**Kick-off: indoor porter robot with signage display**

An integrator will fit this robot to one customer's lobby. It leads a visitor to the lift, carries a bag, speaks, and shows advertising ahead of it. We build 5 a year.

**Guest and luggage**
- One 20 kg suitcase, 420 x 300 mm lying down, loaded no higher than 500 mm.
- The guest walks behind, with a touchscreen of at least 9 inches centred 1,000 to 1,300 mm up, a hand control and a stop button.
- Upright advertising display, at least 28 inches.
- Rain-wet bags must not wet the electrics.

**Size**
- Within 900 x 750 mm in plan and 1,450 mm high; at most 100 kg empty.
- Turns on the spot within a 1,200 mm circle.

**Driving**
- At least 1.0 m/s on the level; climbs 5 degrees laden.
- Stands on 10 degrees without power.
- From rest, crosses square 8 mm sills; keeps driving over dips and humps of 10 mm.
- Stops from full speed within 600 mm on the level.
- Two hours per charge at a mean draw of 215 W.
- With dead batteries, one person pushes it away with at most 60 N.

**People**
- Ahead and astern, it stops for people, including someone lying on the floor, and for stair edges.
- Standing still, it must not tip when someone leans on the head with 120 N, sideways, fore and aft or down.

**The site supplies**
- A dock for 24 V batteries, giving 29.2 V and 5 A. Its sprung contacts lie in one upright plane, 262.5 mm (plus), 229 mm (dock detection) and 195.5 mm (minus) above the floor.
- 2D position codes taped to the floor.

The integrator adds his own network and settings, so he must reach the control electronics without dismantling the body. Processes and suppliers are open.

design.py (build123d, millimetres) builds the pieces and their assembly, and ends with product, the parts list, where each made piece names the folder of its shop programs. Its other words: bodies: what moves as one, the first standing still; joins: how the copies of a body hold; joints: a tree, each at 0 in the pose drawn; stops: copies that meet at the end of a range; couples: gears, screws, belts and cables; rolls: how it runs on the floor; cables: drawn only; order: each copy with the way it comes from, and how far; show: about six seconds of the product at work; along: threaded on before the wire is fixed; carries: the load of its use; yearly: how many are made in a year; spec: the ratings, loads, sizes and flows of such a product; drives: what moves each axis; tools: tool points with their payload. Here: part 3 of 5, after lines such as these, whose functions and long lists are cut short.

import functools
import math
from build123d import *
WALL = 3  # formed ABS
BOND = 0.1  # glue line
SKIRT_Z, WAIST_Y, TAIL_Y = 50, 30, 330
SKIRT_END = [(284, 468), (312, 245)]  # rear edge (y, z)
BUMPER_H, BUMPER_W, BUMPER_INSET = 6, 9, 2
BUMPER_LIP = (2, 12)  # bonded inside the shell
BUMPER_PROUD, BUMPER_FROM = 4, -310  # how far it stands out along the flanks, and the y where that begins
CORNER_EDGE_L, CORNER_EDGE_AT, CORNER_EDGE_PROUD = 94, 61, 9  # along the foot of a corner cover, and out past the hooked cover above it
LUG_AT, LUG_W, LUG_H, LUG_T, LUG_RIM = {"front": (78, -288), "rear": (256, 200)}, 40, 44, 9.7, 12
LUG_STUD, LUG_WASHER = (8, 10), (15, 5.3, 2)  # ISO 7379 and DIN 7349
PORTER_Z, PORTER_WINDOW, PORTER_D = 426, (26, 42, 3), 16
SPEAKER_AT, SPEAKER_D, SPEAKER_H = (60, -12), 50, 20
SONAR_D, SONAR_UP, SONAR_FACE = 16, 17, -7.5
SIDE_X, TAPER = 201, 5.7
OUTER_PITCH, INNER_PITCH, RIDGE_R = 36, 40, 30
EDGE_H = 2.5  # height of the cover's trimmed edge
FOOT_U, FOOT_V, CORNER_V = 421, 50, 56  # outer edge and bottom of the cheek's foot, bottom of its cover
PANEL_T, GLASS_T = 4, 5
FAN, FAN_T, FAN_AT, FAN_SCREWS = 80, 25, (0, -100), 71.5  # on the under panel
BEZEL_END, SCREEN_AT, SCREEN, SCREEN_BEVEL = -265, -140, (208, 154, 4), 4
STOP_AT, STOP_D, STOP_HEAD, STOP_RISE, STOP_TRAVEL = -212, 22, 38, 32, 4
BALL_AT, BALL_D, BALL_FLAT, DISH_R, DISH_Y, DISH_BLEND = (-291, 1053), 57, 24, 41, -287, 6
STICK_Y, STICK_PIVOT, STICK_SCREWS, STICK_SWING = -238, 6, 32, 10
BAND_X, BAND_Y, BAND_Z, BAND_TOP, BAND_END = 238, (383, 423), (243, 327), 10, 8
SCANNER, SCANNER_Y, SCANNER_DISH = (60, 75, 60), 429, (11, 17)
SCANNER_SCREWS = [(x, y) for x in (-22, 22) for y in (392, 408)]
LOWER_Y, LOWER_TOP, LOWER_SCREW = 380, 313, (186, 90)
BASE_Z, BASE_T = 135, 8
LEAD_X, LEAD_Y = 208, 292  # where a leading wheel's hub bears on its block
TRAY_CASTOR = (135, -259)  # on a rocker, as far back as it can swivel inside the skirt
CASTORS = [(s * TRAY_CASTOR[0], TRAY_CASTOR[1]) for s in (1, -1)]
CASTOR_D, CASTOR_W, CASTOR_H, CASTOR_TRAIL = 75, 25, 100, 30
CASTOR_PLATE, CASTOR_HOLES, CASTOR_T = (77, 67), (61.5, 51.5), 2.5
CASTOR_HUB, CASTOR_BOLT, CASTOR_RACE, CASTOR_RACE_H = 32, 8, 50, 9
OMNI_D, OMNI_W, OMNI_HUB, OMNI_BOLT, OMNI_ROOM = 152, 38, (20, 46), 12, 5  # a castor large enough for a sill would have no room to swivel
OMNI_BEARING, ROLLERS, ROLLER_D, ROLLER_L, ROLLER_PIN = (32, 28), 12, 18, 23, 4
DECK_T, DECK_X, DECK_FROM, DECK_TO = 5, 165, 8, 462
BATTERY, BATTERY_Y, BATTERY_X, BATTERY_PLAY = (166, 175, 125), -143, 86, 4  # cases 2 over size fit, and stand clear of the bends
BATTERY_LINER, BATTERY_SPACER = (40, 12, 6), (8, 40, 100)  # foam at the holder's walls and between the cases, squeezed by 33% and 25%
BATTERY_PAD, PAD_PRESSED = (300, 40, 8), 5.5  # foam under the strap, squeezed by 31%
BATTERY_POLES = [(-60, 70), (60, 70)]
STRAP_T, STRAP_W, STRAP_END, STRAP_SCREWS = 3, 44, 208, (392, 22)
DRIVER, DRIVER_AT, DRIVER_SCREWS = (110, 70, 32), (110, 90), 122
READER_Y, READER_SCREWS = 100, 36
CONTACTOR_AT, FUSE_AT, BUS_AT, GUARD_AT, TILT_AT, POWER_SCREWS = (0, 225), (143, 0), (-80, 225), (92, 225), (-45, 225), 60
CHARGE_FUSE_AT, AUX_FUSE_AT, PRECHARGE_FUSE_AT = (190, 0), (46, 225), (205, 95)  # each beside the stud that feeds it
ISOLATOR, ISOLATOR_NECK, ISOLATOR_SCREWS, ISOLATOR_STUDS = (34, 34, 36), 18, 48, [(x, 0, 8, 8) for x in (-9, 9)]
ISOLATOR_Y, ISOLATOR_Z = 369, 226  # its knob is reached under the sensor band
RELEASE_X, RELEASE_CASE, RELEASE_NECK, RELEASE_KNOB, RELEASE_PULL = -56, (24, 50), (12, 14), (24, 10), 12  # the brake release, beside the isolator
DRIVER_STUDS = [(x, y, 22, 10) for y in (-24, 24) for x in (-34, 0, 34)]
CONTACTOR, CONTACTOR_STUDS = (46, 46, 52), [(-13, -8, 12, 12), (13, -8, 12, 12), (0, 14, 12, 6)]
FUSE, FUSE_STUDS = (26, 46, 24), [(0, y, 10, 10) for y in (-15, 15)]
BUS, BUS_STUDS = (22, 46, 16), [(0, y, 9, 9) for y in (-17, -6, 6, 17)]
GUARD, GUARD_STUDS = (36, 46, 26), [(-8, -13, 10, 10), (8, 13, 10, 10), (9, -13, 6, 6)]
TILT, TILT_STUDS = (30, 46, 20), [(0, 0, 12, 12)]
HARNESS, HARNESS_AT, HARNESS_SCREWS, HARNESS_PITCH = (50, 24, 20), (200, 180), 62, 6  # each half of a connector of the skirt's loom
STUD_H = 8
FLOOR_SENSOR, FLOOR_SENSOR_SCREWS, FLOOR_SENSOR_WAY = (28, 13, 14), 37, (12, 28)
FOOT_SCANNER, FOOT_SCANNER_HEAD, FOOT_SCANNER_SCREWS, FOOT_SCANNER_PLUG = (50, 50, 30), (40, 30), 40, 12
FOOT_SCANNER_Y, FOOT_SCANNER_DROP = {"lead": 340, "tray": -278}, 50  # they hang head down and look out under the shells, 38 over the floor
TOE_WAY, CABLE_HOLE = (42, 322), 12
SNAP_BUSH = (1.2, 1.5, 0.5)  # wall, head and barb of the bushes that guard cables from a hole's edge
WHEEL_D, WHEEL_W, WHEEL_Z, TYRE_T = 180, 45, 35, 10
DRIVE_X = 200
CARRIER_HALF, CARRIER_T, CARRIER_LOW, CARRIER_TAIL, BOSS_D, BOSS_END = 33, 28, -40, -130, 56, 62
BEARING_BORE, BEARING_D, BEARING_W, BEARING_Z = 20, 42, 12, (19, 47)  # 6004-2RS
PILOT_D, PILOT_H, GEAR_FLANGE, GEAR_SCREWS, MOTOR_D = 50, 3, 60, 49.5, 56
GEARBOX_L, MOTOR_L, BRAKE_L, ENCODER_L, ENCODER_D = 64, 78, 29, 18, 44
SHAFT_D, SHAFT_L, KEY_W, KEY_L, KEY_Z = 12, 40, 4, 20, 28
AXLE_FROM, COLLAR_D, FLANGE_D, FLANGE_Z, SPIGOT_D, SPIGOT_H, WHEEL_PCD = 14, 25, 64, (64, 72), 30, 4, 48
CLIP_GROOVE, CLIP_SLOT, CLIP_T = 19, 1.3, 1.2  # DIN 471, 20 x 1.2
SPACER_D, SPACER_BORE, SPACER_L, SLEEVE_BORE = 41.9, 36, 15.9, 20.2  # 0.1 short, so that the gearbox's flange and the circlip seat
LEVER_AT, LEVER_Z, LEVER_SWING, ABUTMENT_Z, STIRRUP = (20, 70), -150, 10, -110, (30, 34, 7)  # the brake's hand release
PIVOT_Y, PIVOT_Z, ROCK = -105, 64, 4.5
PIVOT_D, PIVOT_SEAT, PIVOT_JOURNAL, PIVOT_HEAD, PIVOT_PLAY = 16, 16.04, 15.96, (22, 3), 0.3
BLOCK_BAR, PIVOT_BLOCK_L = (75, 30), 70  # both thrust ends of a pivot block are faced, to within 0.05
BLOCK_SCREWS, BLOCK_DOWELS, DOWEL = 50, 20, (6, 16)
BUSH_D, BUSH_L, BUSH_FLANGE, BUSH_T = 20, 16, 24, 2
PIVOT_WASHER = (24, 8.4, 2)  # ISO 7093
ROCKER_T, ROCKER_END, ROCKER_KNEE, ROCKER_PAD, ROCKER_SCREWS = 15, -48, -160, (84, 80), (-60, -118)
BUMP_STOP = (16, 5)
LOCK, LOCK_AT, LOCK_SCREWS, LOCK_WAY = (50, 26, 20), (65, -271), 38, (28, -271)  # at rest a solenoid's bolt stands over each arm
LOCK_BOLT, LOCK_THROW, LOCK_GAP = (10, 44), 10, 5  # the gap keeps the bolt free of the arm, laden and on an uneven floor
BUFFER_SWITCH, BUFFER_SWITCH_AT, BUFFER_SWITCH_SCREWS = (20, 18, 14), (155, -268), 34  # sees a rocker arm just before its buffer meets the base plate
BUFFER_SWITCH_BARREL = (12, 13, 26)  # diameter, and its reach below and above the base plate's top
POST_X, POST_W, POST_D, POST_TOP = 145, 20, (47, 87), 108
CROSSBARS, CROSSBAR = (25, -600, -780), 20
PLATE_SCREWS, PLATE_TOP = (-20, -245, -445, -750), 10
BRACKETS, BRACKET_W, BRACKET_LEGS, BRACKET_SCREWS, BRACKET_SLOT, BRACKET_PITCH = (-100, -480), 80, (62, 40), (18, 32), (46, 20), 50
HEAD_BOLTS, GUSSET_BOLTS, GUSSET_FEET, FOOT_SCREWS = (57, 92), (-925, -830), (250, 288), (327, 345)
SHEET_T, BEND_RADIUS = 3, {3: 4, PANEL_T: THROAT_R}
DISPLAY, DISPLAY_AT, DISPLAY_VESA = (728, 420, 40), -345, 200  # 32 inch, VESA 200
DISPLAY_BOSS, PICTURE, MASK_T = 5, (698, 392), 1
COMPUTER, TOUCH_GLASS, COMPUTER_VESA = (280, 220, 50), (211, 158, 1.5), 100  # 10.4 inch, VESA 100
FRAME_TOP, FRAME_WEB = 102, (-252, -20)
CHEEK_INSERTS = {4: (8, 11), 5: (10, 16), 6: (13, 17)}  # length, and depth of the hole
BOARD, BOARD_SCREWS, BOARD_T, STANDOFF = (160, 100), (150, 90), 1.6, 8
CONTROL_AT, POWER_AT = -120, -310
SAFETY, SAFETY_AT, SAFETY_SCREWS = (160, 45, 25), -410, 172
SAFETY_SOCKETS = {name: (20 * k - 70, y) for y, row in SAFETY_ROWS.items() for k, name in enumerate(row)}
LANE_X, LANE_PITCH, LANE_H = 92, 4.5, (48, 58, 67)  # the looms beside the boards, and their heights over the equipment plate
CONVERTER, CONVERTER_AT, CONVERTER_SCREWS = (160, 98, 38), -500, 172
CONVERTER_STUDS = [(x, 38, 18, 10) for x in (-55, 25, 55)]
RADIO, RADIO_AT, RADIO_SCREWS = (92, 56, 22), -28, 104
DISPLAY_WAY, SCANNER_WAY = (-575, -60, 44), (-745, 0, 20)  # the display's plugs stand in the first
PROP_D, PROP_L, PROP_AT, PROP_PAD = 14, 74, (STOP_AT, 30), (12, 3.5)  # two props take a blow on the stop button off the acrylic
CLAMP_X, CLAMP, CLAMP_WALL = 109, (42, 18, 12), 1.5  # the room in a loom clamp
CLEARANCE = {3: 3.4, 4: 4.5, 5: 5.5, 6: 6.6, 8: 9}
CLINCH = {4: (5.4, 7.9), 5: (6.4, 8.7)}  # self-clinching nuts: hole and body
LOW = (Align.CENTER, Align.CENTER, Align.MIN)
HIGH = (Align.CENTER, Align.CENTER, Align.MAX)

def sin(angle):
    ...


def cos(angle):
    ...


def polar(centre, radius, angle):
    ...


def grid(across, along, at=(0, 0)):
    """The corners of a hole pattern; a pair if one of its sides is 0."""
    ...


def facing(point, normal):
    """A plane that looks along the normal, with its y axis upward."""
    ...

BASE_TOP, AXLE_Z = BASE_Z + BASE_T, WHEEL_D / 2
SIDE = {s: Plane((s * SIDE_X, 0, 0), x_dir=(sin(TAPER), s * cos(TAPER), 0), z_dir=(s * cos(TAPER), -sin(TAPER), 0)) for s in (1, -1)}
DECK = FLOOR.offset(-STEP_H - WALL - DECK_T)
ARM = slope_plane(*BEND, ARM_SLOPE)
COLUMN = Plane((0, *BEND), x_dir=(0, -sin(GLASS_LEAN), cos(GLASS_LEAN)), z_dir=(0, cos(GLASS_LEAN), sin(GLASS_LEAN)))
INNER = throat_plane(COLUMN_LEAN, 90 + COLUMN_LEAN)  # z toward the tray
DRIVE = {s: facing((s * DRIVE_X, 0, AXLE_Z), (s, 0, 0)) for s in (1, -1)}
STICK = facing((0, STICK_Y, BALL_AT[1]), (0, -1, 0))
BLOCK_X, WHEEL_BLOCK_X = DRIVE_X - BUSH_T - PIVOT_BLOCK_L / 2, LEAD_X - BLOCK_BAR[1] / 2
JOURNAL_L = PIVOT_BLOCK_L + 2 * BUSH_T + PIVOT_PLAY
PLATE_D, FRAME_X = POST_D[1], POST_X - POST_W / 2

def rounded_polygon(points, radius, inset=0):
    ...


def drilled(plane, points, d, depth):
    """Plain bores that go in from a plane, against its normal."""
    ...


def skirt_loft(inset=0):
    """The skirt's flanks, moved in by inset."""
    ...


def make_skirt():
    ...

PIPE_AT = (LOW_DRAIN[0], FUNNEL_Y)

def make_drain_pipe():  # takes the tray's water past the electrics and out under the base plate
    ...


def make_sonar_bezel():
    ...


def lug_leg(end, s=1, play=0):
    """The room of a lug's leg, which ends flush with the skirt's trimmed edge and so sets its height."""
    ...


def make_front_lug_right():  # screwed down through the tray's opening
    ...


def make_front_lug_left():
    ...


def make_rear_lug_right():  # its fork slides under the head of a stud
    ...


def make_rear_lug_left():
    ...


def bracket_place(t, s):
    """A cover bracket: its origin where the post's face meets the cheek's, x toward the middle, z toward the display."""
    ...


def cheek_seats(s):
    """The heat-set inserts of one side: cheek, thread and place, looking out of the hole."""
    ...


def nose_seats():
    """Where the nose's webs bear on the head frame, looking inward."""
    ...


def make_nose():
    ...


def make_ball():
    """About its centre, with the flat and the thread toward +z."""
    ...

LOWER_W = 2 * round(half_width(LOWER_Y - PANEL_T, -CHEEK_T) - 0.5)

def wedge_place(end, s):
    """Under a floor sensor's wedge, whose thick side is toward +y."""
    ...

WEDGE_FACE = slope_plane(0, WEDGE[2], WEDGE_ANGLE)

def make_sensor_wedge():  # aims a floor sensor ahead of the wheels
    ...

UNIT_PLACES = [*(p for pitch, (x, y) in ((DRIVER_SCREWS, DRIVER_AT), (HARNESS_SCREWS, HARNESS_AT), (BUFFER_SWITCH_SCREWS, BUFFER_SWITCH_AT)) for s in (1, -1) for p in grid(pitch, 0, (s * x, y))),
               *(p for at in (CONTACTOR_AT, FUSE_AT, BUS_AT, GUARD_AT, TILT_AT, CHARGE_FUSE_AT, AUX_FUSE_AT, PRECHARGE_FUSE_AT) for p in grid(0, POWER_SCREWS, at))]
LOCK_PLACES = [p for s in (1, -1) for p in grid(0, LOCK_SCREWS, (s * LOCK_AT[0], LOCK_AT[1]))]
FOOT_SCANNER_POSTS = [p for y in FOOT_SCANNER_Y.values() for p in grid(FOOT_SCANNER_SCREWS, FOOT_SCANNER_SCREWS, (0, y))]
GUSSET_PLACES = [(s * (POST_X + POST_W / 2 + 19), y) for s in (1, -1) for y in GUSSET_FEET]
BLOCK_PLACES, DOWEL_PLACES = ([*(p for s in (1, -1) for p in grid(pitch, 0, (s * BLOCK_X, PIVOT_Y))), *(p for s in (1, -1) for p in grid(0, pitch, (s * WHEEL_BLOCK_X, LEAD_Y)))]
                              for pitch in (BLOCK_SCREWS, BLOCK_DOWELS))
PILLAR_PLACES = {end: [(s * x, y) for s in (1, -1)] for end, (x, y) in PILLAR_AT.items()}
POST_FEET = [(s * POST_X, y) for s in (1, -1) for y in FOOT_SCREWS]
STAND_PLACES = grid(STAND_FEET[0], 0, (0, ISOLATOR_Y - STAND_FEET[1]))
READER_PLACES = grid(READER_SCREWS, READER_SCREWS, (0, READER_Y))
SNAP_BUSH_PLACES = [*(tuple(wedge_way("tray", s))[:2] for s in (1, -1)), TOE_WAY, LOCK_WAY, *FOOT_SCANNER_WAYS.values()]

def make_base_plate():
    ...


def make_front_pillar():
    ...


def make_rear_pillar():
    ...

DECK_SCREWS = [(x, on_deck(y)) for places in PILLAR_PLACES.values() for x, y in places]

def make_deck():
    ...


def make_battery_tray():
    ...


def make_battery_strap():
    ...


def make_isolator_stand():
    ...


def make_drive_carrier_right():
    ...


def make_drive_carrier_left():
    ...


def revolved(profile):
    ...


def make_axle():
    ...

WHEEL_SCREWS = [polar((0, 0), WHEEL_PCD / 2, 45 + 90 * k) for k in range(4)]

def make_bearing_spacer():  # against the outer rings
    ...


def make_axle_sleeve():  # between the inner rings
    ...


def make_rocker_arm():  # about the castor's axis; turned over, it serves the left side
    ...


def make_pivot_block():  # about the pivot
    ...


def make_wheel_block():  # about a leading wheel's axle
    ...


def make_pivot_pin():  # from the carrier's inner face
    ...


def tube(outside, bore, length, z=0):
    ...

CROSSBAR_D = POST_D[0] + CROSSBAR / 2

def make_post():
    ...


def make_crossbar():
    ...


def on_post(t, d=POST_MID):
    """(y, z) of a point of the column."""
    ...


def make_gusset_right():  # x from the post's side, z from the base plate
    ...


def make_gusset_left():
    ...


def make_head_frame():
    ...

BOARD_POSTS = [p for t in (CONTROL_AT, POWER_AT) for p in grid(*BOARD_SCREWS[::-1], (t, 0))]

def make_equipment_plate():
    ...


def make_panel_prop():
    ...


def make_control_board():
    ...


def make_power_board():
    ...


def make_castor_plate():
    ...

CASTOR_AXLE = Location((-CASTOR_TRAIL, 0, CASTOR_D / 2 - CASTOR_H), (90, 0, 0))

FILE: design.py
def make_castor_fork():
    crown, across = -CASTOR_T - CASTOR_RACE_H, CASTOR_HUB + 2 * CASTOR_T
    with BuildPart() as fork:
        with BuildSketch(Plane.YZ):
            with Locations((0, crown - CASTOR_H)):
                RectangleRounded(across, 2 * CASTOR_H, 2.5 * CASTOR_T)
                RectangleRounded(CASTOR_HUB, 2 * (CASTOR_H - CASTOR_T), 1.5 * CASTOR_T, mode=Mode.SUBTRACT)
        extrude(amount=2 * CASTOR_D, both=True)
        with BuildSketch(Plane.XZ):
            with Locations((-CASTOR_TRAIL, CASTOR_D / 2 - CASTOR_H)):
                Circle(1.3 * CASTOR_BOLT)
            with Locations((0, crown - CASTOR_RACE_H / 2)):
                Rectangle(CASTOR_RACE, CASTOR_RACE_H)
            make_hull()
        extrude(amount=CASTOR_D, both=True, mode=Mode.INTERSECT)
        with Locations((0, 0, crown)):  # lower ball race
            Cone(CASTOR_RACE / 2, 0.46 * CASTOR_RACE, CASTOR_RACE_H / 2, align=LOW)
            Cylinder(CASTOR_BOLT / 2 + 1.1, 3 * CASTOR_RACE_H, mode=Mode.SUBTRACT)
        with Locations(CASTOR_AXLE):
            Cylinder(CASTOR_BOLT / 2, across + 1.6 * CASTOR_BOLT)
        for s in (1, -1):  # bolt head and nut
            with BuildSketch(Plane(CASTOR_AXLE * Pos(0, 0, s * across / 2))):
                RegularPolygon(0.8 * CASTOR_BOLT, 6, major_radius=False)
            extrude(amount=s * 0.65 * CASTOR_BOLT)
    return fork.part


def make_castor_wheel():
    with BuildPart() as wheel:
        with Locations(CASTOR_AXLE):
            Cylinder(CASTOR_D / 2, CASTOR_W)
        fillet(wheel.edges().filter_by(GeomType.CIRCLE), 0.16 * CASTOR_W)
        with Locations(*(CASTOR_AXLE * Pos(0, 0, s * CASTOR_W / 2) for s in (1, -1))):
            Cylinder(0.38 * CASTOR_D, 0.06 * CASTOR_W, mode=Mode.SUBTRACT)
            Cylinder(0.33 * CASTOR_D, 0.6 * CASTOR_W, mode=Mode.SUBTRACT)
        with Locations(CASTOR_AXLE):
            Cylinder(0.9 * CASTOR_BOLT + 2, CASTOR_HUB - 0.4)
            Cylinder(CASTOR_BOLT / 2 + 0.1, 2 * CASTOR_HUB, mode=Mode.SUBTRACT)
    return wheel.part


def omni_hub(play=0):
    """The sleeve that the bolt clamps, with the bearings on it."""
    with BuildPart(mode=Mode.PRIVATE) as hub:
        for d, length in (OMNI_HUB, OMNI_BEARING):
            Cylinder(d / 2 + play, length + 2 * play)
    return hub.part


def make_omni_hub():
    with BuildPart() as hub:
        add(omni_hub())
        Hole(OMNI_BOLT / 2 + 0.05)
    return hub.part


def make_omni_wheel():
    r, ring, row, half = OMNI_D / 2, (OMNI_D - ROLLER_D) / 2, (OMNI_W - ROLLER_D) / 2, ROLLER_L / 2
    tip = math.sqrt(r ** 2 - half ** 2) - ring
    with BuildPart(mode=Mode.PRIVATE) as roller:
        with BuildSketch():
            with BuildLine():
                ThreePointArc((-tip, -half), (-ROLLER_D / 2, 0), (-tip, half))
                Polyline((-tip, half), (0, half), (0, -half), (-tip, -half))
            make_face()
        revolve(axis=Axis.Y)
        Cylinder(ROLLER_PIN / 2, ROLLER_L + 10, rotation=(90, 0, 0))
    with BuildPart() as wheel:
        Cylinder(ring - ROLLER_D, 2 * row)
        Cylinder(OMNI_BEARING[0] / 2 + 6, OMNI_W)
        for k, z in enumerate((-row, row)):
            with BuildSketch(Plane.XY.offset(z)):
                Circle(ring - ROLLER_D / 2 - 2)
                with PolarLocations(ring - 5, ROLLERS, (k + 1) * 180 / ROLLERS):
                    Rectangle(ROLLER_D + 4, 6)
            extrude(amount=ROLLER_PIN, both=True)
            with Locations((0, 0, z)):
                with PolarLocations(ring, ROLLERS, k * 180 / ROLLERS):
                    add(roller.part)
        add(omni_hub(0.05), mode=Mode.SUBTRACT)
    return wheel.part


LOCK_MOUTH = Plane((LOCK[0] / 2, 0, BASE_Z - CASTOR_H - ROCKER_T - LOCK_GAP - LOCK_BOLT[0] / 2), z_dir=(1, 0, 0))


def make_lock_case():
    with BuildPart() as case:
        add(make_unit(LOCK, (0, LOCK_SCREWS)))
        add(drilled(LOCK_MOUTH, [(0, 0)], LOCK_BOLT[0] + 0.1, LOCK_BOLT[1]), mode=Mode.SUBTRACT)
    return case.part


def make_lock_bolt():
    with BuildPart() as bolt:
        with BuildSketch(LOCK_MOUTH.offset(LOCK_THROW)):
            Circle(LOCK_BOLT[0] / 2)
        extrude(amount=-LOCK_BOLT[1])
        chamfer(bolt.edges().sort_by(Axis.X)[-1], 1)
    return bolt.part


def make_buffer_switch():  # its clamp stands on the base plate, and the barrel looks through it
    d, below, above = BUFFER_SWITCH_BARREL
    with BuildPart() as switch:
        add(make_unit(BUFFER_SWITCH, (BUFFER_SWITCH_SCREWS, 0)))
        with Locations((0, 0, -below)):
            Cylinder(d / 2, below + above, align=LOW)
    return switch.part


def make_wheel_hub():
    rim, web = WHEEL_D / 2 - TYRE_T, FLANGE_Z[1]
    with BuildPart() as hub:
        add(revolved([(SPIGOT_D / 2 + 0.03, web), (rim - 6, web), (rim - 5, WHEEL_Z), (rim, WHEEL_Z), (rim, WHEEL_Z + WHEEL_W), (rim - 6, WHEEL_Z + WHEEL_W), (rim - 8, web + 6), (SPIGOT_D / 2 + 0.03, web + 6)]))
        add(drilled(Plane.XY.offset(web + 6), WHEEL_SCREWS, CLEARANCE[6], 6) + drilled(Plane.XY.offset(web + 6), [polar((0, 0), 53, 60 * k) for k in range(6)], 26, 6), mode=Mode.SUBTRACT)
    return hub.part


def make_tyre():
    with BuildPart() as tyre:
        add(tube(WHEEL_D, WHEEL_D - 2 * TYRE_T, WHEEL_W, WHEEL_Z))
        fillet([e for e in tyre.edges().filter_by(GeomType.CIRCLE) if e.radius > WHEEL_D / 2 - 1], 6)
    return tyre.part

def make_gearbox():
    with BuildPart() as gearbox:
        with BuildSketch():
            RectangleRounded(GEAR_FLANGE, GEAR_FLANGE, 4)
            with GridLocations(GEAR_SCREWS, GEAR_SCREWS, 2, 2):
                Circle(CLEARANCE[5] / 2, mode=Mode.SUBTRACT)
        extrude(amount=-8)
        Cylinder(MOTOR_D / 2, GEARBOX_L, align=HIGH)
        Cylinder(PILOT_D / 2 - 0.02, PILOT_H - 0.05, align=LOW)
        Cylinder(SHAFT_D / 2 + 0.05, 30, mode=Mode.SUBTRACT)
        with Locations((0, 0, -8)):
            Cylinder(SHAFT_D / 2 + 3.05, 6.1, mode=Mode.SUBTRACT)
    return gearbox.part


KEY_SEAT = Plane((SHAFT_D / 2 - 2.5, 0, KEY_Z), x_dir=(0, 0, 1), z_dir=(1, 0, 0))


def make_gearbox_shaft():
    with BuildPart() as shaft:
        with Locations((0, 0, -14)):
            Cylinder(SHAFT_D / 2 - 0.015, SHAFT_L + 14, align=LOW)
        with Locations((0, 0, -8)):  # its bearing in the gearbox
            Cylinder(SHAFT_D / 2 + 3, 6)
        chamfer(shaft.edges().group_by(Axis.Z)[-1], 0.5)
        with BuildSketch(KEY_SEAT):
            SlotOverall(KEY_L, KEY_W)
        extrude(amount=KEY_W, mode=Mode.SUBTRACT)
    return shaft.part


def make_key():
    with BuildPart() as key:
        with BuildSketch():
            SlotOverall(KEY_L, KEY_W)
        extrude(amount=KEY_W)
        chamfer(key.edges().group_by(Axis.Z)[0] + key.edges().group_by(Axis.Z)[-1], 0.2)
    return key.part


def motor_section(start, length, d):
    """A length of the gearmotor, with its socket on top."""
    with BuildPart() as case:
        with Locations((0, 0, -start)):
            Cylinder(d / 2, length, align=HIGH)
        chamfer(case.edges().filter_by(GeomType.CIRCLE), 1)
        with Locations((0, d / 2, -start - length + 9)):
            Box(18, 14, 12)
    return case.part


MOTOR_STARTS = (GEARBOX_L, GEARBOX_L + MOTOR_L, GEARBOX_L + MOTOR_L + BRAKE_L)


def make_motor():
    with BuildPart() as motor:
        add(motor_section(MOTOR_STARTS[0], MOTOR_L, MOTOR_D))
        with Locations((LEVER_AT[0], 0, ABUTMENT_Z)):  # the release cable's sheath ends on this
            Box(10, LEVER_AT[1] + 6, 4, align=(Align.CENTER, Align.MIN, Align.MAX))
        add(drilled(Plane.XY.offset(ABUTMENT_Z), [LEVER_AT], 2.5, 4), mode=Mode.SUBTRACT)
    return motor.part


LEVER_PIVOT = Location((0, 0, LEVER_Z), (0, 90, 0))


def make_brake():
    with BuildPart() as brake:
        add(motor_section(MOTOR_STARTS[1], BRAKE_L, MOTOR_D))
        with Locations(LEVER_PIVOT):
            Cylinder(2, 2 * STIRRUP[1])
            Cylinder(3.5, 2 * STIRRUP[0] - 0.2)
    return brake.part


def make_brake_lever():
    inside, outside, wide = STIRRUP
    with BuildPart() as lever:
        with BuildSketch(Plane.XY.offset(LEVER_Z)):
            Circle(outside)
            with Locations((LEVER_AT[0], 0)):
                Rectangle(6, LEVER_AT[1] + 4, align=(Align.CENTER, Align.MIN))
            Circle(inside, mode=Mode.SUBTRACT)
            Rectangle(2 * inside, 12, mode=Mode.SUBTRACT)
            with Locations((0, -6)):
                Rectangle(2 * outside, outside, align=(Align.CENTER, Align.MAX), mode=Mode.SUBTRACT)
        extrude(amount=wide / 2, both=True)
        with Locations(LEVER_PIVOT):
            Hole(2.05)
    return lever.part


def make_release_case():
    with BuildPart() as case:
        Cylinder(RELEASE_CASE[0] / 2, RELEASE_CASE[1], align=HIGH)
        Cylinder(RELEASE_NECK[0] / 2, RELEASE_NECK[1], align=LOW)
        Cylinder(3.05, 2 * (RELEASE_PULL + 8), mode=Mode.SUBTRACT)
        with Locations((0, 0, -RELEASE_PULL - 7)):  # way of the two wires
            Box(16, 3, RELEASE_CASE[1], align=HIGH, mode=Mode.SUBTRACT)
    return case.part


def make_release_knob():
    with BuildPart() as knob:
        Cylinder(3, 2 * (RELEASE_PULL + 8))
        with Locations((0, 0, RELEASE_PULL + 8)):
            Cone(5, RELEASE_KNOB[0] / 2, RELEASE_KNOB[1], align=LOW)
        fillet(knob.edges().group_by(Axis.Z)[-1], 1.5)
    return knob.part


def make_encoder():
    return motor_section(MOTOR_STARTS[2], ENCODER_L, ENCODER_D)


def make_ring(outside, bore, length):
    with BuildPart() as ring:
        add(tube(outside, bore, length))
    return ring.part


def make_circlip():
    with BuildPart() as clip:
        with BuildSketch():
            with Locations((0.5, 0)):
                Circle(11.7)
            with Locations((-11.2, 0)):
                Rectangle(4.6, 10)
            Circle(CLIP_GROOVE / 2, mode=Mode.SUBTRACT)
            Rectangle(15, 1.5, align=(Align.MAX, Align.CENTER), mode=Mode.SUBTRACT)
            with Locations(grid(0, 5.6, (-11.4, 0))):
                Circle(1, mode=Mode.SUBTRACT)
        extrude(amount=CLIP_T)
    return clip.part


def make_pivot_bush():
    with BuildPart() as bush:
        add(tube(BUSH_FLANGE, PIVOT_D, BUSH_T))
        add(tube(BUSH_D + 0.04, PIVOT_D, BUSH_L, BUSH_T - BUSH_L))
    return bush.part


def make_dowel():
    with BuildPart() as dowel:
        Cylinder(DOWEL[0] / 2, DOWEL[1], align=LOW)
        chamfer(dowel.edges().filter_by(GeomType.CIRCLE), 0.6)
    return dowel.part


def make_lug_stud():
    """ISO 7379, with an M6 thread."""
    with BuildPart() as stud:
        Cylinder(3, 11, align=HIGH)
        Cylinder(LUG_STUD[0] / 2, LUG_STUD[1], align=LOW)
        with Locations((0, 0, LUG_STUD[1])):
            Cylinder(6.5, 5.5, align=LOW)
        with BuildSketch(stud.faces().sort_by(Axis.Z)[-1]):
            RegularPolygon(2, 6, major_radius=False)
        extrude(amount=-3, mode=Mode.SUBTRACT)
    return stud.part


def make_puck(d, height):
    with BuildPart() as puck:
        Cylinder(d / 2, height, align=LOW)
    return puck.part


def make_battery():
    with BuildPart() as battery:
        Box(*BATTERY, align=LOW)
        fillet(battery.edges(), 4)
        with Locations([(*p, BATTERY[2]) for p in BATTERY_POLES]):
            Cylinder(7, 6, align=LOW)
    return battery.part


def make_unit(size, ears=None, hole=4, studs=()):
    """A boxed unit on two ears, with its terminals on top."""
    with BuildPart() as unit:
        Box(*size, align=LOW)
        fillet(unit.edges().filter_by(Axis.Z), 3)
        if ears:
            with BuildSketch():
                SlotOverall(max(ears) + 12, 14, rotation=90 if ears[1] else 0)
                with Locations(grid(*ears)):
                    Circle(CLEARANCE[hole] / 2, mode=Mode.SUBTRACT)
            extrude(amount=2)
        for x, y, w, l in studs:
            with Locations((x, y, size[2])):
                Box(w, l, STUD_H, align=LOW)
    return unit.part


def harness_nose(play=0):
    """The plug's nose, keyed by one cut corner."""
    x, y = HARNESS[0] / 2 - 3 + play, HARNESS[1] / 2 - 3 + play
    return rounded_polygon([(-x, -y), (x, -y), (x, y - 4), (x - 4, y), (-x, y)], 1)


def make_skirt_socket():
    with BuildPart() as socket_:
        add(make_unit(HARNESS, (HARNESS_SCREWS, 0)))
        with BuildSketch(Plane.XY.offset(HARNESS[2])):
            add(harness_nose(0.05))
        extrude(amount=-10.5, mode=Mode.SUBTRACT)
    return socket_.part


def make_skirt_plug():
    with BuildPart() as plug:
        add(make_unit(HARNESS))
        with BuildSketch():
            add(harness_nose())
        extrude(amount=-10)
    return plug.part


def make_isolator():
    with BuildPart() as switch:
        add(make_unit(ISOLATOR, (ISOLATOR_SCREWS, 0), studs=ISOLATOR_STUDS))
        Cylinder(11, ISOLATOR_NECK, align=HIGH)
        with Locations((0, 0, -ISOLATOR_NECK)):
            Box(8, 22, 16, align=HIGH)
    return switch.part


def make_code_reader():
    with BuildPart() as reader:
        Box(50, 50, 40, align=HIGH)
        fillet(reader.edges().filter_by(Axis.Z), 4)
        add(revolved([(0, -40), (22, -40), (38, -85), (36, -85), (21, -44), (9, -44), (9, -52), (0, -52)]))  # lens, and ring light in its shroud
        add(drilled(Plane.XY, grid(READER_SCREWS, READER_SCREWS), 4, 10), mode=Mode.SUBTRACT)
    return reader.part


def make_sonar():
    with BuildPart() as sonar:
        Cylinder(SONAR_D / 2, 12, align=HIGH)
        Cylinder(SONAR_D / 2 - 1.5, 1.2, mode=Mode.SUBTRACT)
        with Locations((0, 0, -12)):
            Box(20, 24, 1.6, align=HIGH)
        with Locations((0, -4, -13.6)):
            Box(14, 8, 6, align=HIGH)
    return sonar.part


def make_porter_sensor():
    with BuildPart() as sensor:
        Box(30, 34, 14, align=HIGH)
        Cylinder(PORTER_D / 2, 2.5, align=LOW)
    return sensor.part


def make_speaker():
    with BuildPart() as speaker:
        add(revolved([(0, -7), (SPEAKER_D / 2 - 4, -1), (SPEAKER_D / 2 - 4, 0), (SPEAKER_D / 2, 0), (SPEAKER_D / 2, -3), (14, -11), (14, -SPEAKER_H), (0, -SPEAKER_H)]))
    return speaker.part


def strip(inset, width, z, height):
    """A band along the skirt's foot."""
    with BuildPart(mode=Mode.PRIVATE) as band:
        with Locations((0, SKIRT_END[1][0], z)):
            Box(800, 800, height, align=(Align.CENTER, Align.MAX, Align.MIN))
        add(skirt_loft(inset), mode=Mode.INTERSECT)
        add(skirt_loft(inset + width), mode=Mode.SUBTRACT)
    return band.part


def make_bumper():
    """Along the flanks it stands proud and trips on a leg; at the tray end it lies behind the skirt's face, clear of the dock, and trips on a foot that gets under the edge."""
    notches = [lug_leg(end, s, 1) for end in LUG_AT for s in (1, -1)]
    with BuildPart() as bumper:
        add(strip(-BUMPER_PROUD, BUMPER_PROUD + WALL, SKIRT_Z - BUMPER_H, BUMPER_H))
        with Locations((0, BUMPER_FROM, SKIRT_Z)):
            Box(800, 200, 100, align=(Align.CENTER, Align.MAX, Align.CENTER), mode=Mode.SUBTRACT)
        add(strip(BUMPER_INSET, BUMPER_W, SKIRT_Z - BUMPER_H, BUMPER_H))
        add(strip(WALL + BOND, BUMPER_LIP[0], SKIRT_Z - 1, BUMPER_LIP[1] + 1))
        add(notches, mode=Mode.SUBTRACT)
    return bumper.part


def make_toe_edge():  # the same profile under the lower panel
    (lip, high), front, back = BUMPER_LIP, LOWER_Y - BUMPER_INSET, LOWER_Y - PANEL_T - BOND
    with BuildPart() as edge:
        with BuildSketch(Plane.YZ):
            with Locations((front, FOOT_V)):
                Rectangle(BUMPER_W, BUMPER_H, align=Align.MAX)
            with Locations((back, FOOT_V)):
                Rectangle(lip, high, align=(Align.MAX, Align.MIN))
        extrude(amount=LOWER_W / 2 - 2, both=True)
    return edge.part


def make_corner_edge():
    with BuildPart() as edge:
        Box(CORNER_EDGE_L, BUMPER_INSET + BUMPER_W + CORNER_EDGE_PROUD, BUMPER_H, align=HIGH)
    return edge.part


def corner_edge_place(s):
    """Under a corner cover, across the lane of the drive wheel; x runs outward along the cover's face."""
    u, w = polar(polar((FOOT_U, EDGE_H), CORNER_EDGE_AT, 180 - OUTER_PITCH), (BUMPER_INSET + BUMPER_W - CORNER_EDGE_PROUD) / 2, 270 - OUTER_PITCH)
    x, y, z = SIDE[1].from_local_coords((u, CORNER_V, w))
    return Plane((s * x, y, z), x_dir=(s * sin(OUTER_PITCH - TAPER), -cos(OUTER_PITCH - TAPER), 0), z_dir=(0, 0, 1)).location


def make_display():
    with BuildPart() as display:
        with Locations((0, 0, DISPLAY_BOSS)):
            Box(*DISPLAY, align=LOW)
        with Locations((0, 0, DISPLAY_BOSS + DISPLAY[2])):
            Box(*PICTURE, 4, mode=Mode.SUBTRACT)
        with GridLocations(DISPLAY_VESA, DISPLAY_VESA, 2, 2):
            Cylinder(9, DISPLAY_BOSS, align=LOW)
        add(drilled(Plane.XY.offset(14), grid(DISPLAY_VESA, DISPLAY_VESA), 6, 14), mode=Mode.SUBTRACT)
    return display.part


def make_computer():
    with BuildPart() as computer:
        Box(*COMPUTER[:2], COMPUTER[2] - 0.3, align=LOW)
        fillet(computer.edges().filter_by(Axis.Z), 6)
        with Locations((0, 0, COMPUTER[2])):
            Box(TOUCH_GLASS[0] + 2.4, TOUCH_GLASS[1] + 2.4, 8, mode=Mode.SUBTRACT)
        add(drilled(Plane.XY.offset(10), grid(COMPUTER_VESA, COMPUTER_VESA), 4, 10), mode=Mode.SUBTRACT)
    return computer.part


def make_touch_glass():
    with BuildPart() as glass:
        with Locations((0, 0, COMPUTER[2] - 4)):
            Box(*TOUCH_GLASS, align=LOW)
    return glass.part


SCANNER_PLACE = Pos(0, SCANNER_Y - SCANNER[0] / 2, BAND_Z[1])
SCANNER_FEET = [(x, y - SCANNER_PLACE.position.Y) for x, y in SCANNER_SCREWS]


def scanner_outline(less=0):
    with BuildSketch(mode=Mode.PRIVATE) as area:
        Circle(SCANNER[0] / 2 - less)
        Rectangle(SCANNER[0] - 2 * less, SCANNER[1] - SCANNER[0] / 2, align=(Align.CENTER, Align.MAX))
    return area.sketch


def make_scanner():
    with BuildPart() as scanner:
        with BuildSketch():
            add(scanner_outline())
        extrude(amount=30)
        with Locations((0, 0, 30)):
            Cone(24, 21, 22, align=LOW)  # window round the mirror
        with Locations((0, -24, 30)):
            Box(SCANNER[0] - 8, SCANNER[1] - SCANNER[0] / 2 - 24, 22, align=(Align.CENTER, Align.MAX, Align.MIN))
        add(drilled(Plane.XY.offset(7), SCANNER_FEET, 3, 7), mode=Mode.SUBTRACT)
    return scanner.part


def make_scanner_cap():
    with BuildPart() as cap:
        with BuildSketch(Plane.XY.offset(52)):
            add(scanner_outline(4))
        extrude(amount=SCANNER[2] - 52)
        fillet(cap.edges().group_by(Axis.Z)[-1], 3)
        with BuildSketch(Plane.XY.offset(SCANNER[2])):
            Ellipse(*SCANNER_DISH)
        extrude(amount=-1, mode=Mode.SUBTRACT)
    return cap.part


def make_foot_scanner():
    d, high = FOOT_SCANNER_HEAD
    with BuildPart() as scanner:
        add(make_unit(FOOT_SCANNER))
        with GridLocations(FOOT_SCANNER_SCREWS, FOOT_SCANNER_SCREWS, 2, 2):
            Hole(CLEARANCE[4] / 2)
        with Locations((0, 0, FOOT_SCANNER[2])):
            Cone(d / 2, d / 2 - 2, high, align=LOW)  # window round the mirror
        fillet(scanner.edges().group_by(Axis.Z)[-1], 3)
    return scanner.part


def make_fan():
    with BuildPart() as fan:
        with BuildSketch():
            RectangleRounded(FAN, FAN, 5)
            Circle(FAN / 2 - 2, mode=Mode.SUBTRACT)
            Circle(16)
            with PolarLocations(26.5, 7):
                Rectangle(24, 7, rotation=10)
            with GridLocations(FAN_SCREWS, FAN_SCREWS, 2, 2):
                Circle(CLEARANCE[4] / 2, mode=Mode.SUBTRACT)
        extrude(amount=FAN_T)
    return fan.part


def make_joystick():
    with BuildPart() as case:
        with BuildSketch():
            RectangleRounded(STICK_SCREWS + 10, STICK_SCREWS + 10, 4)
            with GridLocations(STICK_SCREWS, STICK_SCREWS, 2, 2):
                Circle(CLEARANCE[3] / 2, mode=Mode.SUBTRACT)
        extrude(amount=-3)
        Cylinder(17, 30, align=HIGH)
        with Locations((0, 0, -STICK_PIVOT)):
            Sphere(11.1, mode=Mode.SUBTRACT)
    return case.part


def make_joystick_gimbal():
    with BuildPart() as gimbal:
        with Locations((0, 0, -STICK_PIVOT)):
            Sphere(11)
            Sphere(8.1, mode=Mode.SUBTRACT)
            Box(24, 24, 8, mode=Mode.INTERSECT)
    return gimbal.part


STICK_REACH = STICK_Y - BALL_AT[0]


def make_joystick_lever():
    with BuildPart() as lever:
        with Locations((0, 0, -STICK_PIVOT)):
            Sphere(8)
            Cylinder(4, STICK_PIVOT + STICK_REACH - BALL_FLAT, align=LOW)
        Cylinder(3, STICK_REACH - BALL_FLAT + 13, align=LOW)
    return lever.part


def make_stop_body():
    with BuildPart() as body:
        Cylinder(15, 11, align=LOW)
        fillet(body.edges().group_by(Axis.Z)[-1], 1.2)
        Cylinder(STOP_D / 2, 13, align=HIGH)
        with Locations((0, 0, 11)):
            Cylinder(9.1, 20, mode=Mode.SUBTRACT)
    return body.part


def make_stop_head():
    with BuildPart() as head:
        with Locations((0, 0, STOP_RISE)):
            Cylinder(STOP_HEAD / 2, 8, align=HIGH)
        fillet(head.edges().group_by(Axis.Z)[-1], 4)
        with Locations((0, 0, 1 + STOP_TRAVEL)):
            Cylinder(9, STOP_RISE - STOP_TRAVEL - 2, align=LOW)
    return head.part


def make_stop_contacts():
    with BuildPart() as contacts:
        with Locations((0, 0, -13)):
            Box(29, 29, 6, align=HIGH)
            Box(20, 38, 34, align=HIGH)
    return contacts.part


def make_screw(d, length, head="cap"):
    """ISO 4762, ISO 7380 or ISO 10642."""
    across, high, key = {"cap": ({3: 5.5, 4: 7, 5: 8.5, 6: 10, 8: 13, 12: 18}[d], d, {3: 2.5, 4: 3, 5: 4, 6: 5, 8: 6, 12: 10}[d]), "button": (1.9 * d, 0.55 * d, 0.6 * d), "sunk": (2.24 * d, 0, 0.6 * d)}[head]
    crown = {"cap": [(d / 2, 0), (across / 2, 0), (across / 2, 0.9 * high), (across / 2 - 0.1 * d, high)],
             "button": [(d / 2, 0), (across / 2, 0), (across / 2, 0.15 * high), (0.38 * across, 0.65 * high), (0.22 * across, high)],
             "sunk": [(d / 2, (d - across) / 2), (across / 2, 0)]}[head]
    with BuildPart() as screw:
        add(revolved([(0, -length), (0.4 * d, -length), (d / 2, 0.1 * d - length), *crown, (0, high)]))
        with BuildSketch(Plane.XY.offset(high)):
            RegularPolygon(key / 2, 6, major_radius=False)
        extrude(amount=-0.4 * d, mode=Mode.SUBTRACT)
    return screw.part


def make_hexagon(across, bore, height):
    with BuildPart() as nut:
        with BuildSketch():
            RegularPolygon(across / 2, 6, major_radius=False)
            Circle(bore / 2, mode=Mode.SUBTRACT)
        extrude(amount=height)
    return nut.part


def make_lock_nut(d):
    """ISO 10511."""
    across, steel, high = {4: (7, 3.2, 5), 8: (13, 6.8, 9.2)}[d]
    with BuildPart() as nut:
        add(make_hexagon(across, d, steel))
        add(revolved([(d / 2, steel), (0.47 * across, steel), (0.4 * across, high), (d / 2, high)]))
    return nut.part


def make_clinch_nut(d):
    hole, body = CLINCH[d]
    with BuildPart() as nut:
        add(tube(body, d, 2))
        add(tube(hole, d, 0.9, -0.9))
    return nut.part


def make_snap_bush(hole, panel):
    r, (wall, head, barb) = hole / 2 - 0.1, SNAP_BUSH
    with BuildPart() as bush:
        add(revolved([(r - wall, head), (r + head, head), (r + head, 0), (r, 0), (r, -panel - 0.1), (r + barb, -panel - 0.1), (r - barb, -panel - 3), (r - wall, -panel - 3)]))
        with Locations((0, 0, -0.5)):  # slits, so that its legs give
            with PolarLocations(0, 2, 45, 180):
                Box(2 * hole, 1.5, panel + 3, align=HIGH, mode=Mode.SUBTRACT)
    return bush.part


def make_loom_clamp():
    (wide, high, long), sole = CLAMP, LANE_H[0] - 3 - (PLATE_D - POST_D[0])
    with BuildPart() as clamp:
        Box(wide + 2 * CLAMP_WALL, long, sole + high + CLAMP_WALL, align=LOW)
        with BuildSketch(Plane.XZ):
            with Locations((0, sole + high / 2)):
                RectangleRounded(wide, high, 1)
        extrude(amount=long, both=True, mode=Mode.SUBTRACT)
    return clamp.part


def make_pad(size):
    with BuildPart() as pad:
        Box(*size, align=HIGH)
    return pad.part


def make_standoff(d, across, length, tapped_depth, stud):
    with BuildPart() as standoff:
        add(make_hexagon(across, d, length))
        Cylinder(d / 2, length - tapped_depth, align=LOW)
        Cylinder(d / 2, stud, align=HIGH)
    return standoff.part


def make_insert(d, length):
    with BuildPart() as insert:
        add(tube(d + 1, d, length, -length))
    return insert.part


# ---- Where things stand

def on(plane, points, z=0, flip=False):
    """Places on a plane; flipped ones look the other way."""
    base = plane.location if isinstance(plane, Plane) else plane
    return [base * Pos(*p, z) * Rot(180 * flip, 0, 0) for p in points]


SIDES = (1, -1)
ON_BASE, UNDER_BASE = Plane.XY.offset(BASE_TOP), Plane.XY.offset(BASE_Z)
FRONT = facing(COLUMN.offset(PLATE_D).origin, -COLUMN.z_dir)  # the equipment plate from the tray: x across, y up the column
COMPUTER_PLACE = ARM.location * Pos(0, SCREEN_AT, FRAME_TOP)
STOP_PLACE = INNER.location * Pos(0, STOP_AT)
RELEASE_PLACE = facing((RELEASE_X, ISOLATOR_Y, ISOLATOR_Z), (0, 1, 0)).location
HARNESS_PLACES = [(s * HARNESS_AT[0], HARNESS_AT[1]) for s in SIDES]
ISOLATOR_PLACE = facing((0, ISOLATOR_Y, ISOLATOR_Z), (0, -1, 0)).location
PROP_PLACES = grid(2 * PROP_AT[1], 0, (0, PROP_AT[0]))
BUMP_STOP_SEATS = [(DRIVE_X + CARRIER_T / 2, AXLE_Z + CARRIER_HALF, 1), (TRAY_CASTOR[0], CASTOR_H + ROCKER_T, -1)]


def bump_stop_place(x, z, end):
    """On a rocker at x and z, where the buffer's rim meets the base plate at full swing; end is 1 toward the drive."""
    reach = (BASE_Z - PIVOT_Z - (z + BUMP_STOP[1] - PIVOT_Z) * cos(ROCK)) / sin(ROCK)
    return Pos(x, PIVOT_Y + end * (reach - BUMP_STOP[0] / 2), z)


def lock_place(s):
    """Under the base plate, with x toward the rocker."""
    return Plane((s * LOCK_AT[0], LOCK_AT[1], BASE_Z), x_dir=(s, 0, 0), z_dir=(0, 0, -1)).location


def liner_places():
    """On the flanges of the battery tray, and on the cases under the strap's legs."""
    flanges = [facing((s * BATTERY_X, BATTERY_Y + k * (BATTERY[1] / 2 + BATTERY_PLAY), BASE_TOP + 13.5), (0, k, 0)) for s in SIDES for k in SIDES]
    legs = [facing((s * (BATTERY_X + BATTERY[0] / 2), BATTERY_Y, BASE_TOP + 110), (-s, 0, 0)) for s in SIDES]
    return [plane.location for plane in flanges + legs]


def beside_post(s, points, x):
    """Places for screws that go in from one side, their heads at x."""
    return [facing((s * x, y, z), (s, 0, 0)).location for y, z in points]


if __name__ == "__main__":
    screw = functools.cache(make_screw)
    bezel, sonar, castor_plate, castor_fork, castor_wheel = make_sonar_bezel(), make_sonar(), make_castor_plate(), make_castor_fork(), make_castor_wheel()
    drives = [DRIVE[s].location for s in SIDES]
    pivots = [facing((s * DRIVE_X, PIVOT_Y, PIVOT_Z), (s, 0, 0)).location for s in SIDES]
    castors = [Pos(*at, CASTOR_H) for at in CASTORS]
    omnis = [facing((s * (LEAD_X + OMNI_HUB[1] / 2), LEAD_Y, OMNI_D / 2), (s, 0, 0)).location for s in SIDES]
    omni_wheel = make_omni_wheel()
    locks = [lock_place(s) for s in SIDES]
    brackets = [bracket_place(t, s) for s in SIDES for t in BRACKETS]
    wedges = [wedge_place(end, s) for end in ("panel", "tray") for s in SIDES]
    seats = {m: [place for s in SIDES for _, size, place in cheek_seats(s) if size == m] for m in CHEEK_INSERTS}
    assembly = Compound(children=[
        Pos(0, 0, BASE_Z) * make_base_plate(),  # Base plate-1
        *[Pos(s * WHEEL_BLOCK_X, LEAD_Y, OMNI_D / 2) * Rot(0, 0, 90) * make_wheel_block() for s in SIDES],  # Wheel block
        *[place * make_omni_hub() for place in omnis],  # Omni hub
        *[place * omni_wheel for place in omnis],  # Omni wheel
        *[place * Pos(0, 0, OMNI_HUB[1] / 2) * screw(OMNI_BOLT, 70) for place in omnis],  # Omni bolt
        *[place * castor_plate for place in castors],  # Castor plate
        *[place * Rot(0, 0, -90) * castor_fork for place in castors],  # Castor fork
        *[place * Rot(0, 0, -90) * castor_wheel for place in castors],  # Castor wheel
        *[p * screw(8, 16) for place in castors for p in on(place, grid(*CASTOR_HOLES), -CASTOR_T, True)],  # Castor bolt
        drives[0] * make_drive_carrier_right(),  # Drive carrier right-1
        drives[1] * make_drive_carrier_left(),  # Drive carrier left-1
        *[place * Pos(0, 0, z) * make_ring(BEARING_D, 27.5, BEARING_W) for place in drives for z in BEARING_Z],  # Bearing outer ring
        *[place * Pos(0, 0, z) * make_ring(27, BEARING_BORE, BEARING_W) for place in drives for z in BEARING_Z],  # Bearing inner ring
        *[place * Pos(0, 0, z - SPACER_L) * make_bearing_spacer() for place in drives for z in BEARING_Z],  # Bearing spacer
        *[place * Pos(0, 0, BEARING_Z[1] - SPACER_L) * make_axle_sleeve() for place in drives],  # Axle sleeve
        *[place * make_axle() for place in drives],  # Axle
        *[place * Pos(0, 0, BEARING_Z[0] - CLIP_T) * make_circlip() for place in drives],  # Circlip
        *[place * make_gearbox() for place in drives],  # Gearbox
        *[place * make_gearbox_shaft() for place in drives],  # Gearbox shaft
        *[place * KEY_SEAT.location * make_key() for place in drives],  # Key
        *[place * make_motor() for place in drives],  # Motor
        *[place * make_brake() for place in drives],  # Brake
        *[place * make_brake_lever() for place in drives],  # Brake lever
        *[place * make_encoder() for place in drives],  # Encoder
        *[p * screw(5, 20) for place in drives for p in on(place, grid(GEAR_SCREWS, GEAR_SCREWS), -8, True)],  # Gearbox screw
        *[place * make_wheel_hub() for place in drives],  # Wheel hub
        *[place * make_tyre() for place in drives],  # Tyre
        *[p * screw(6, 14) for place in drives for p in on(place, WHEEL_SCREWS, FLANGE_Z[1] + 6)],  # Wheel screw
        *[Pos(*at, CASTOR_H + k * ROCKER_T) * Rot(0, 180 * k, 0) * make_rocker_arm() for k, at in enumerate(CASTORS[:2])],  # Rocker arm
        *[Pos(s * (DRIVE_X + CARRIER_T / 2), y, CASTOR_H + ROCKER_T) * screw(8, 30) for s in SIDES for y in ROCKER_SCREWS],  # Rocker screw
        *[bump_stop_place(s * x, z, end) * make_puck(*BUMP_STOP) for s in SIDES for x, z, end in BUMP_STOP_SEATS],  # Bump stop
        *[place * make_pivot_pin() for place in pivots],  # Pivot pin
        *[Pos(s * BLOCK_X, PIVOT_Y, PIVOT_Z) * make_pivot_block() for s in SIDES],  # Pivot block
        *[place * Pos(0, 0, -BUSH_T - k * PIVOT_BLOCK_L) * Rot(180 * k, 0, 0) * make_pivot_bush() for place in pivots for k in (0, 1)],  # Pivot bush
        *[place * Pos(0, 0, -JOURNAL_L - PIVOT_WASHER[2]) * make_ring(*PIVOT_WASHER) for place in pivots],  # Pivot washer
        *[place * Pos(0, 0, -JOURNAL_L - PIVOT_WASHER[2]) * Rot(180, 0, 0) * screw(8, 16) for place in pivots],  # Pivot screw
        *[p * make_dowel() for p in on(ON_BASE, DOWEL_PLACES, -DOWEL[1] - 0.5)],  # Block dowel
        *[p * screw(8, 20, "sunk") for p in on(ON_BASE, BLOCK_PLACES)],  # Block screw
        *[place * make_lock_case() for place in locks],  # Lock case
        *[place * make_lock_bolt() for place in locks],  # Lock bolt
        *[p * screw(4, 8) for p in on(UNDER_BASE, LOCK_PLACES, -2, True)],  # Lock screw
        *[p * make_buffer_switch() for p in on(ON_BASE, [(s * BUFFER_SWITCH_AT[0], BUFFER_SWITCH_AT[1]) for s in SIDES])],  # Buffer switch
        Pos(0, BATTERY_Y, BASE_TOP) * Rot(0, 0, 90) * make_battery_tray(),  # Battery tray-1
        *[Pos(s * BATTERY_X, BATTERY_Y, BASE_TOP + STRAP_T) * make_battery() for s in SIDES],  # Battery
        Pos(0, BATTERY_Y, BASE_TOP + STRAP_T) * make_battery_strap(),  # Battery strap-1
        Pos(0, BATTERY_Y, BASE_TOP + STRAP_T + BATTERY[2] + PAD_PRESSED) * make_pad(BATTERY_PAD),  # Battery pad-1
        *[place * make_pad(BATTERY_LINER) for place in liner_places()],  # Battery liner
        Pos(BATTERY_X - (BATTERY[0] + BATTERY_SPACER[0]) / 2, BATTERY_Y, BASE_TOP + STRAP_T + (BATTERY[2] + BATTERY_SPACER[2]) / 2) * make_pad(BATTERY_SPACER),  # Battery spacer-1
        *[p * screw(5, 14) for p in on(ON_BASE, grid(*STRAP_SCREWS, (0, BATTERY_Y)), 2 * STRAP_T)],  # Strap screw
        *[Pos(s * DRIVER_AT[0], DRIVER_AT[1], BASE_TOP) * make_unit(DRIVER, (DRIVER_SCREWS, 0), studs=DRIVER_STUDS) for s in SIDES],  # Motor driver
        Pos(*CONTACTOR_AT, BASE_TOP) * make_unit(CONTACTOR, (0, POWER_SCREWS), studs=CONTACTOR_STUDS),  # Contactor-1
        Pos(*FUSE_AT, BASE_TOP) * make_unit(FUSE, (0, POWER_SCREWS), studs=FUSE_STUDS),  # Main fuse-1
        Pos(*CHARGE_FUSE_AT, BASE_TOP) * make_unit(FUSE, (0, POWER_SCREWS), studs=FUSE_STUDS),  # Charge fuse-1
        Pos(*AUX_FUSE_AT, BASE_TOP) * make_unit(FUSE, (0, POWER_SCREWS), studs=FUSE_STUDS),  # Auxiliary fuse-1
        Pos(*PRECHARGE_FUSE_AT, BASE_TOP) * make_unit(FUSE, (0, POWER_SCREWS), studs=FUSE_STUDS),  # Precharge fuse-1
        Pos(*TILT_AT, BASE_TOP) * make_unit(TILT, (0, POWER_SCREWS), studs=TILT_STUDS),  # Tilt sensor-1
        Pos(*BUS_AT, BASE_TOP) * make_unit(BUS, (0, POWER_SCREWS), studs=BUS_STUDS),  # Minus bus-1
        Pos(*GUARD_AT, BASE_TOP) * make_unit(GUARD, (0, POWER_SCREWS), studs=GUARD_STUDS),  # Battery guard-1
        *[p * make_skirt_socket() for p in on(ON_BASE, HARNESS_PLACES)],  # Skirt socket
        *[p * make_skirt_plug() for p in on(ON_BASE, HARNESS_PLACES, HARNESS[2])],  # Skirt plug
        Pos(0, ISOLATOR_Y, BASE_TOP) * Rot(0, 0, 90) * make_isolator_stand(),  # Isolator stand-1
        *[p * screw(5, 10) for p in on(ON_BASE, STAND_PLACES, SHEET_T)],  # Stand screw
        ISOLATOR_PLACE * make_isolator(),  # Isolator-1

        *[p * make_clinch_nut(4) for p in on(ISOLATOR_PLACE, grid(ISOLATOR_SCREWS, 0), -SHEET_T, True)],  # Isolator nut
        RELEASE_PLACE * make_release_case(),  # Release case-1
        RELEASE_PLACE * make_release_knob(),  # Release knob-1
        RELEASE_PLACE * Pos(0, 0, SHEET_T) * make_hexagon(17, RELEASE_NECK[0], 5),  # Release nut-1
        *[p * screw(4, 8) for p in (*on(ON_BASE, UNIT_PLACES, 2), *on(ISOLATOR_PLACE, grid(ISOLATOR_SCREWS, 0), 2))],  # Unit screw
        *[p * make_snap_bush(CABLE_HOLE, BASE_T) for p in on(ON_BASE, SNAP_BUSH_PLACES)],  # Base cable bush
        Pos(0, READER_Y, BASE_Z) * make_code_reader(),  # Code reader-1
        *[p * screw(4, 16) for p in on(ON_BASE, READER_PLACES)],  # Reader screw
        *[p * make_standoff(4, 7, FOOT_SCANNER_DROP, 12, 6) for p in on(UNDER_BASE, FOOT_SCANNER_POSTS, 0, True)],  # Foot scanner standoff
        *[p * make_foot_scanner() for p in on(UNDER_BASE, [(0, y) for y in FOOT_SCANNER_Y.values()], -FOOT_SCANNER_DROP, True)],  # Foot scanner
        *[p * screw(4, 40) for p in on(UNDER_BASE, FOOT_SCANNER_POSTS, -FOOT_SCANNER_DROP - FOOT_SCANNER[2], True)],  # Foot scanner screw
        Pos(*PIPE_AT, BASE_TOP) * make_drain_pipe(),  # Drain pipe-1
        *[place * make_sensor_wedge() for place in wedges],  # Sensor wedge
        *[p * make_insert(3, 6) for place in wedges for p in on(place * WEDGE_FACE.location, grid(FLOOR_SENSOR_SCREWS, 0))],  # Wedge insert
        *[place * WEDGE_FACE.location * make_unit(FLOOR_SENSOR, (FLOOR_SENSOR_SCREWS, 0), 3) for place in wedges],  # Floor sensor
        *[p * screw(3, 8) for place in wedges for p in on(place * WEDGE_FACE.location, grid(FLOOR_SENSOR_SCREWS, 0), 2)],  # Floor sensor screw
        *[p * make_front_pillar() for p in on(ON_BASE, PILLAR_PLACES["front"])],  # Front pillar
        *[p * make_rear_pillar() for p in on(ON_BASE, PILLAR_PLACES["rear"])],  # Rear pillar
        *[p * screw(8, 25) for p in on(UNDER_BASE, [*PILLAR_PLACES["front"], *PILLAR_PLACES["rear"], *POST_FEET], 0, True)],  # Foot screw
        DECK.location * make_deck(),  # Deck-1
        *[p * screw(5, 16, "sunk") for p in on(DECK, DECK_SCREWS, DECK_T)],  # Deck screw
        *[COLUMN.location * Pos(0, s * POST_X) * make_post() for s in SIDES],  # Post
        *[COLUMN.location * Pos(t, 0, CROSSBAR_D) * Rot(90, 0, 0) * make_crossbar() for t in CROSSBARS],  # Crossbar
        *[p * screw(6, 35) for s in SIDES for p in beside_post(s, [on_post(t, CROSSBAR_D) for t in CROSSBARS], POST_X + POST_W / 2)],  # Crossbar screw
        Pos(POST_X + POST_W / 2, 0, BASE_TOP) * make_gusset_right(),  # Gusset right-1
        Pos(-POST_X - POST_W / 2, 0, BASE_TOP) * make_gusset_left(),  # Gusset left-1
        *[p * screw(6, 16) for s in SIDES for p in beside_post(s, map(on_post, GUSSET_BOLTS), POST_X + POST_W / 2 + SHEET_T)],  # Gusset screw
        *[p * screw(6, 10) for p in on(ON_BASE, GUSSET_PLACES, SHEET_T)],  # Gusset foot screw
        COLUMN.location * make_equipment_plate(),  # Equipment plate-1
        *[p * screw(5, 12, "button") for p in on(COLUMN, [(t, s * POST_X) for t in PLATE_SCREWS for s in SIDES], PLATE_D + SHEET_T)],  # Plate screw
        FRONT.location * Pos(SCANNER_WAY[1], SCANNER_WAY[0]) * make_snap_bush(SCANNER_WAY[2], SHEET_T),  # Plate cable bush-1
        *[p * make_panel_prop() for p in on(FRONT, PROP_PLACES)],  # Panel prop
        *[p * screw(5, 12, "button") for p in on(FRONT, PROP_PLACES, -SHEET_T, True)],  # Prop screw
        *[p * make_puck(*PROP_PAD) for p in on(FRONT, PROP_PLACES, PROP_L)],  # Prop pad
        *[p * make_loom_clamp() for p in on(FRONT, [(s * CLAMP_X, t) for t in CROSSBARS for s in SIDES], PLATE_D - POST_D[0])],  # Loom clamp
        COLUMN.location * Pos(DISPLAY_AT, 0, PLATE_D + SHEET_T) * make_display(),  # Signage display-1
        *[p * screw(6, 14) for p in on(FRONT, grid(DISPLAY_VESA, DISPLAY_VESA, (0, DISPLAY_AT)))],  # Display screw
        *[p * make_standoff(3, 5.5, STANDOFF, 6, 5) for p in on(FRONT, [(x, t) for t, x in BOARD_POSTS])],  # Standoff
        FRONT.location * Pos(0, CONTROL_AT, STANDOFF) * make_control_board(),  # Control board-1
        FRONT.location * Pos(0, POWER_AT, STANDOFF) * make_power_board(),  # Power board-1
        *[p * screw(3, 6) for p in on(FRONT, [(x, t) for t, x in BOARD_POSTS], STANDOFF + BOARD_T)],  # Board screw
        FRONT.location * Pos(0, CONVERTER_AT) * make_unit(CONVERTER, (CONVERTER_SCREWS, 0), studs=CONVERTER_STUDS),  # Converter-1
        *[p * make_clinch_nut(4) for p in on(FRONT, grid(CONVERTER_SCREWS, 0, (0, CONVERTER_AT)), -SHEET_T, True)],  # Converter nut
        *[p * screw(4, 8) for p in on(FRONT, grid(CONVERTER_SCREWS, 0, (0, CONVERTER_AT)), 2)],  # Converter screw
        FRONT.location * Pos(0, RADIO_AT) * make_unit(RADIO, (RADIO_SCREWS, 0), 3),  # Wireless unit-1
        *[p * screw(3, 6) for p in on(FRONT, grid(RADIO_SCREWS, 0, (0, RADIO_AT)), 2)],  # Wireless screw
        FRONT.location * Pos(0, SAFETY_AT) * make_unit(SAFETY, (SAFETY_SCREWS, 0), 3, [(*p, 16, 10) for p in SAFETY_SOCKETS.values()]),  # Safety controller-1
        *[p * screw(3, 6) for p in on(FRONT, grid(SAFETY_SCREWS, 0, (0, SAFETY_AT)), 2)],  # Safety controller screw
        ARM.location * make_head_frame(),  # Head frame-1
        *[p * screw(8, 35) for s in SIDES for p in beside_post(s, map(on_post, HEAD_BOLTS), POST_X + POST_W / 2)],  # Head bolt
        *[p * Rot(180, 0, 0) * make_lock_nut(8) for s in SIDES for p in beside_post(s, map(on_post, HEAD_BOLTS), FRAME_X - SHEET_T)],  # Head nut
        COMPUTER_PLACE * make_computer(),  # Computer-1
        COMPUTER_PLACE * make_touch_glass(),  # Touchscreen-1
        *[p * screw(4, 10) for p in on(COMPUTER_PLACE, grid(COMPUTER_VESA, COMPUTER_VESA), -SHEET_T, True)],  # Computer screw
        Location() * make_nose(),  # Nose-1
        *[p * make_insert(3, 6) for p in on(STICK, grid(STICK_SCREWS, STICK_SCREWS), 0, True)],  # Joystick insert
        STICK.location * make_joystick(),  # Joystick-1
        STICK.location * make_joystick_gimbal(),  # Joystick gimbal-1
        STICK.location * make_joystick_lever(),  # Joystick lever-1
        *[p * screw(3, 8) for p in on(STICK, grid(STICK_SCREWS, STICK_SCREWS), -3, True)],  # Joystick screw
        STICK.location * Pos(0, 0, STICK_REACH) * Rot(180, 0, 0) * make_ball(),  # Ball-1
        *[p * make_insert(4, 8) for p in nose_seats()],  # Nose insert
        *[p * Pos(0, 0, SHEET_T) * screw(4, 10) for p in nose_seats()],  # Nose screw
        Location() * make_skirt(),  # Skirt-1
        Location() * make_bumper(),  # Bumper-1
        Location() * make_front_lug_right(),  # Front lug right-1
        Location() * make_front_lug_left(),  # Front lug left-1
        Location() * make_rear_lug_right(),  # Rear lug right-1
        Location() * make_rear_lug_left(),  # Rear lug left-1
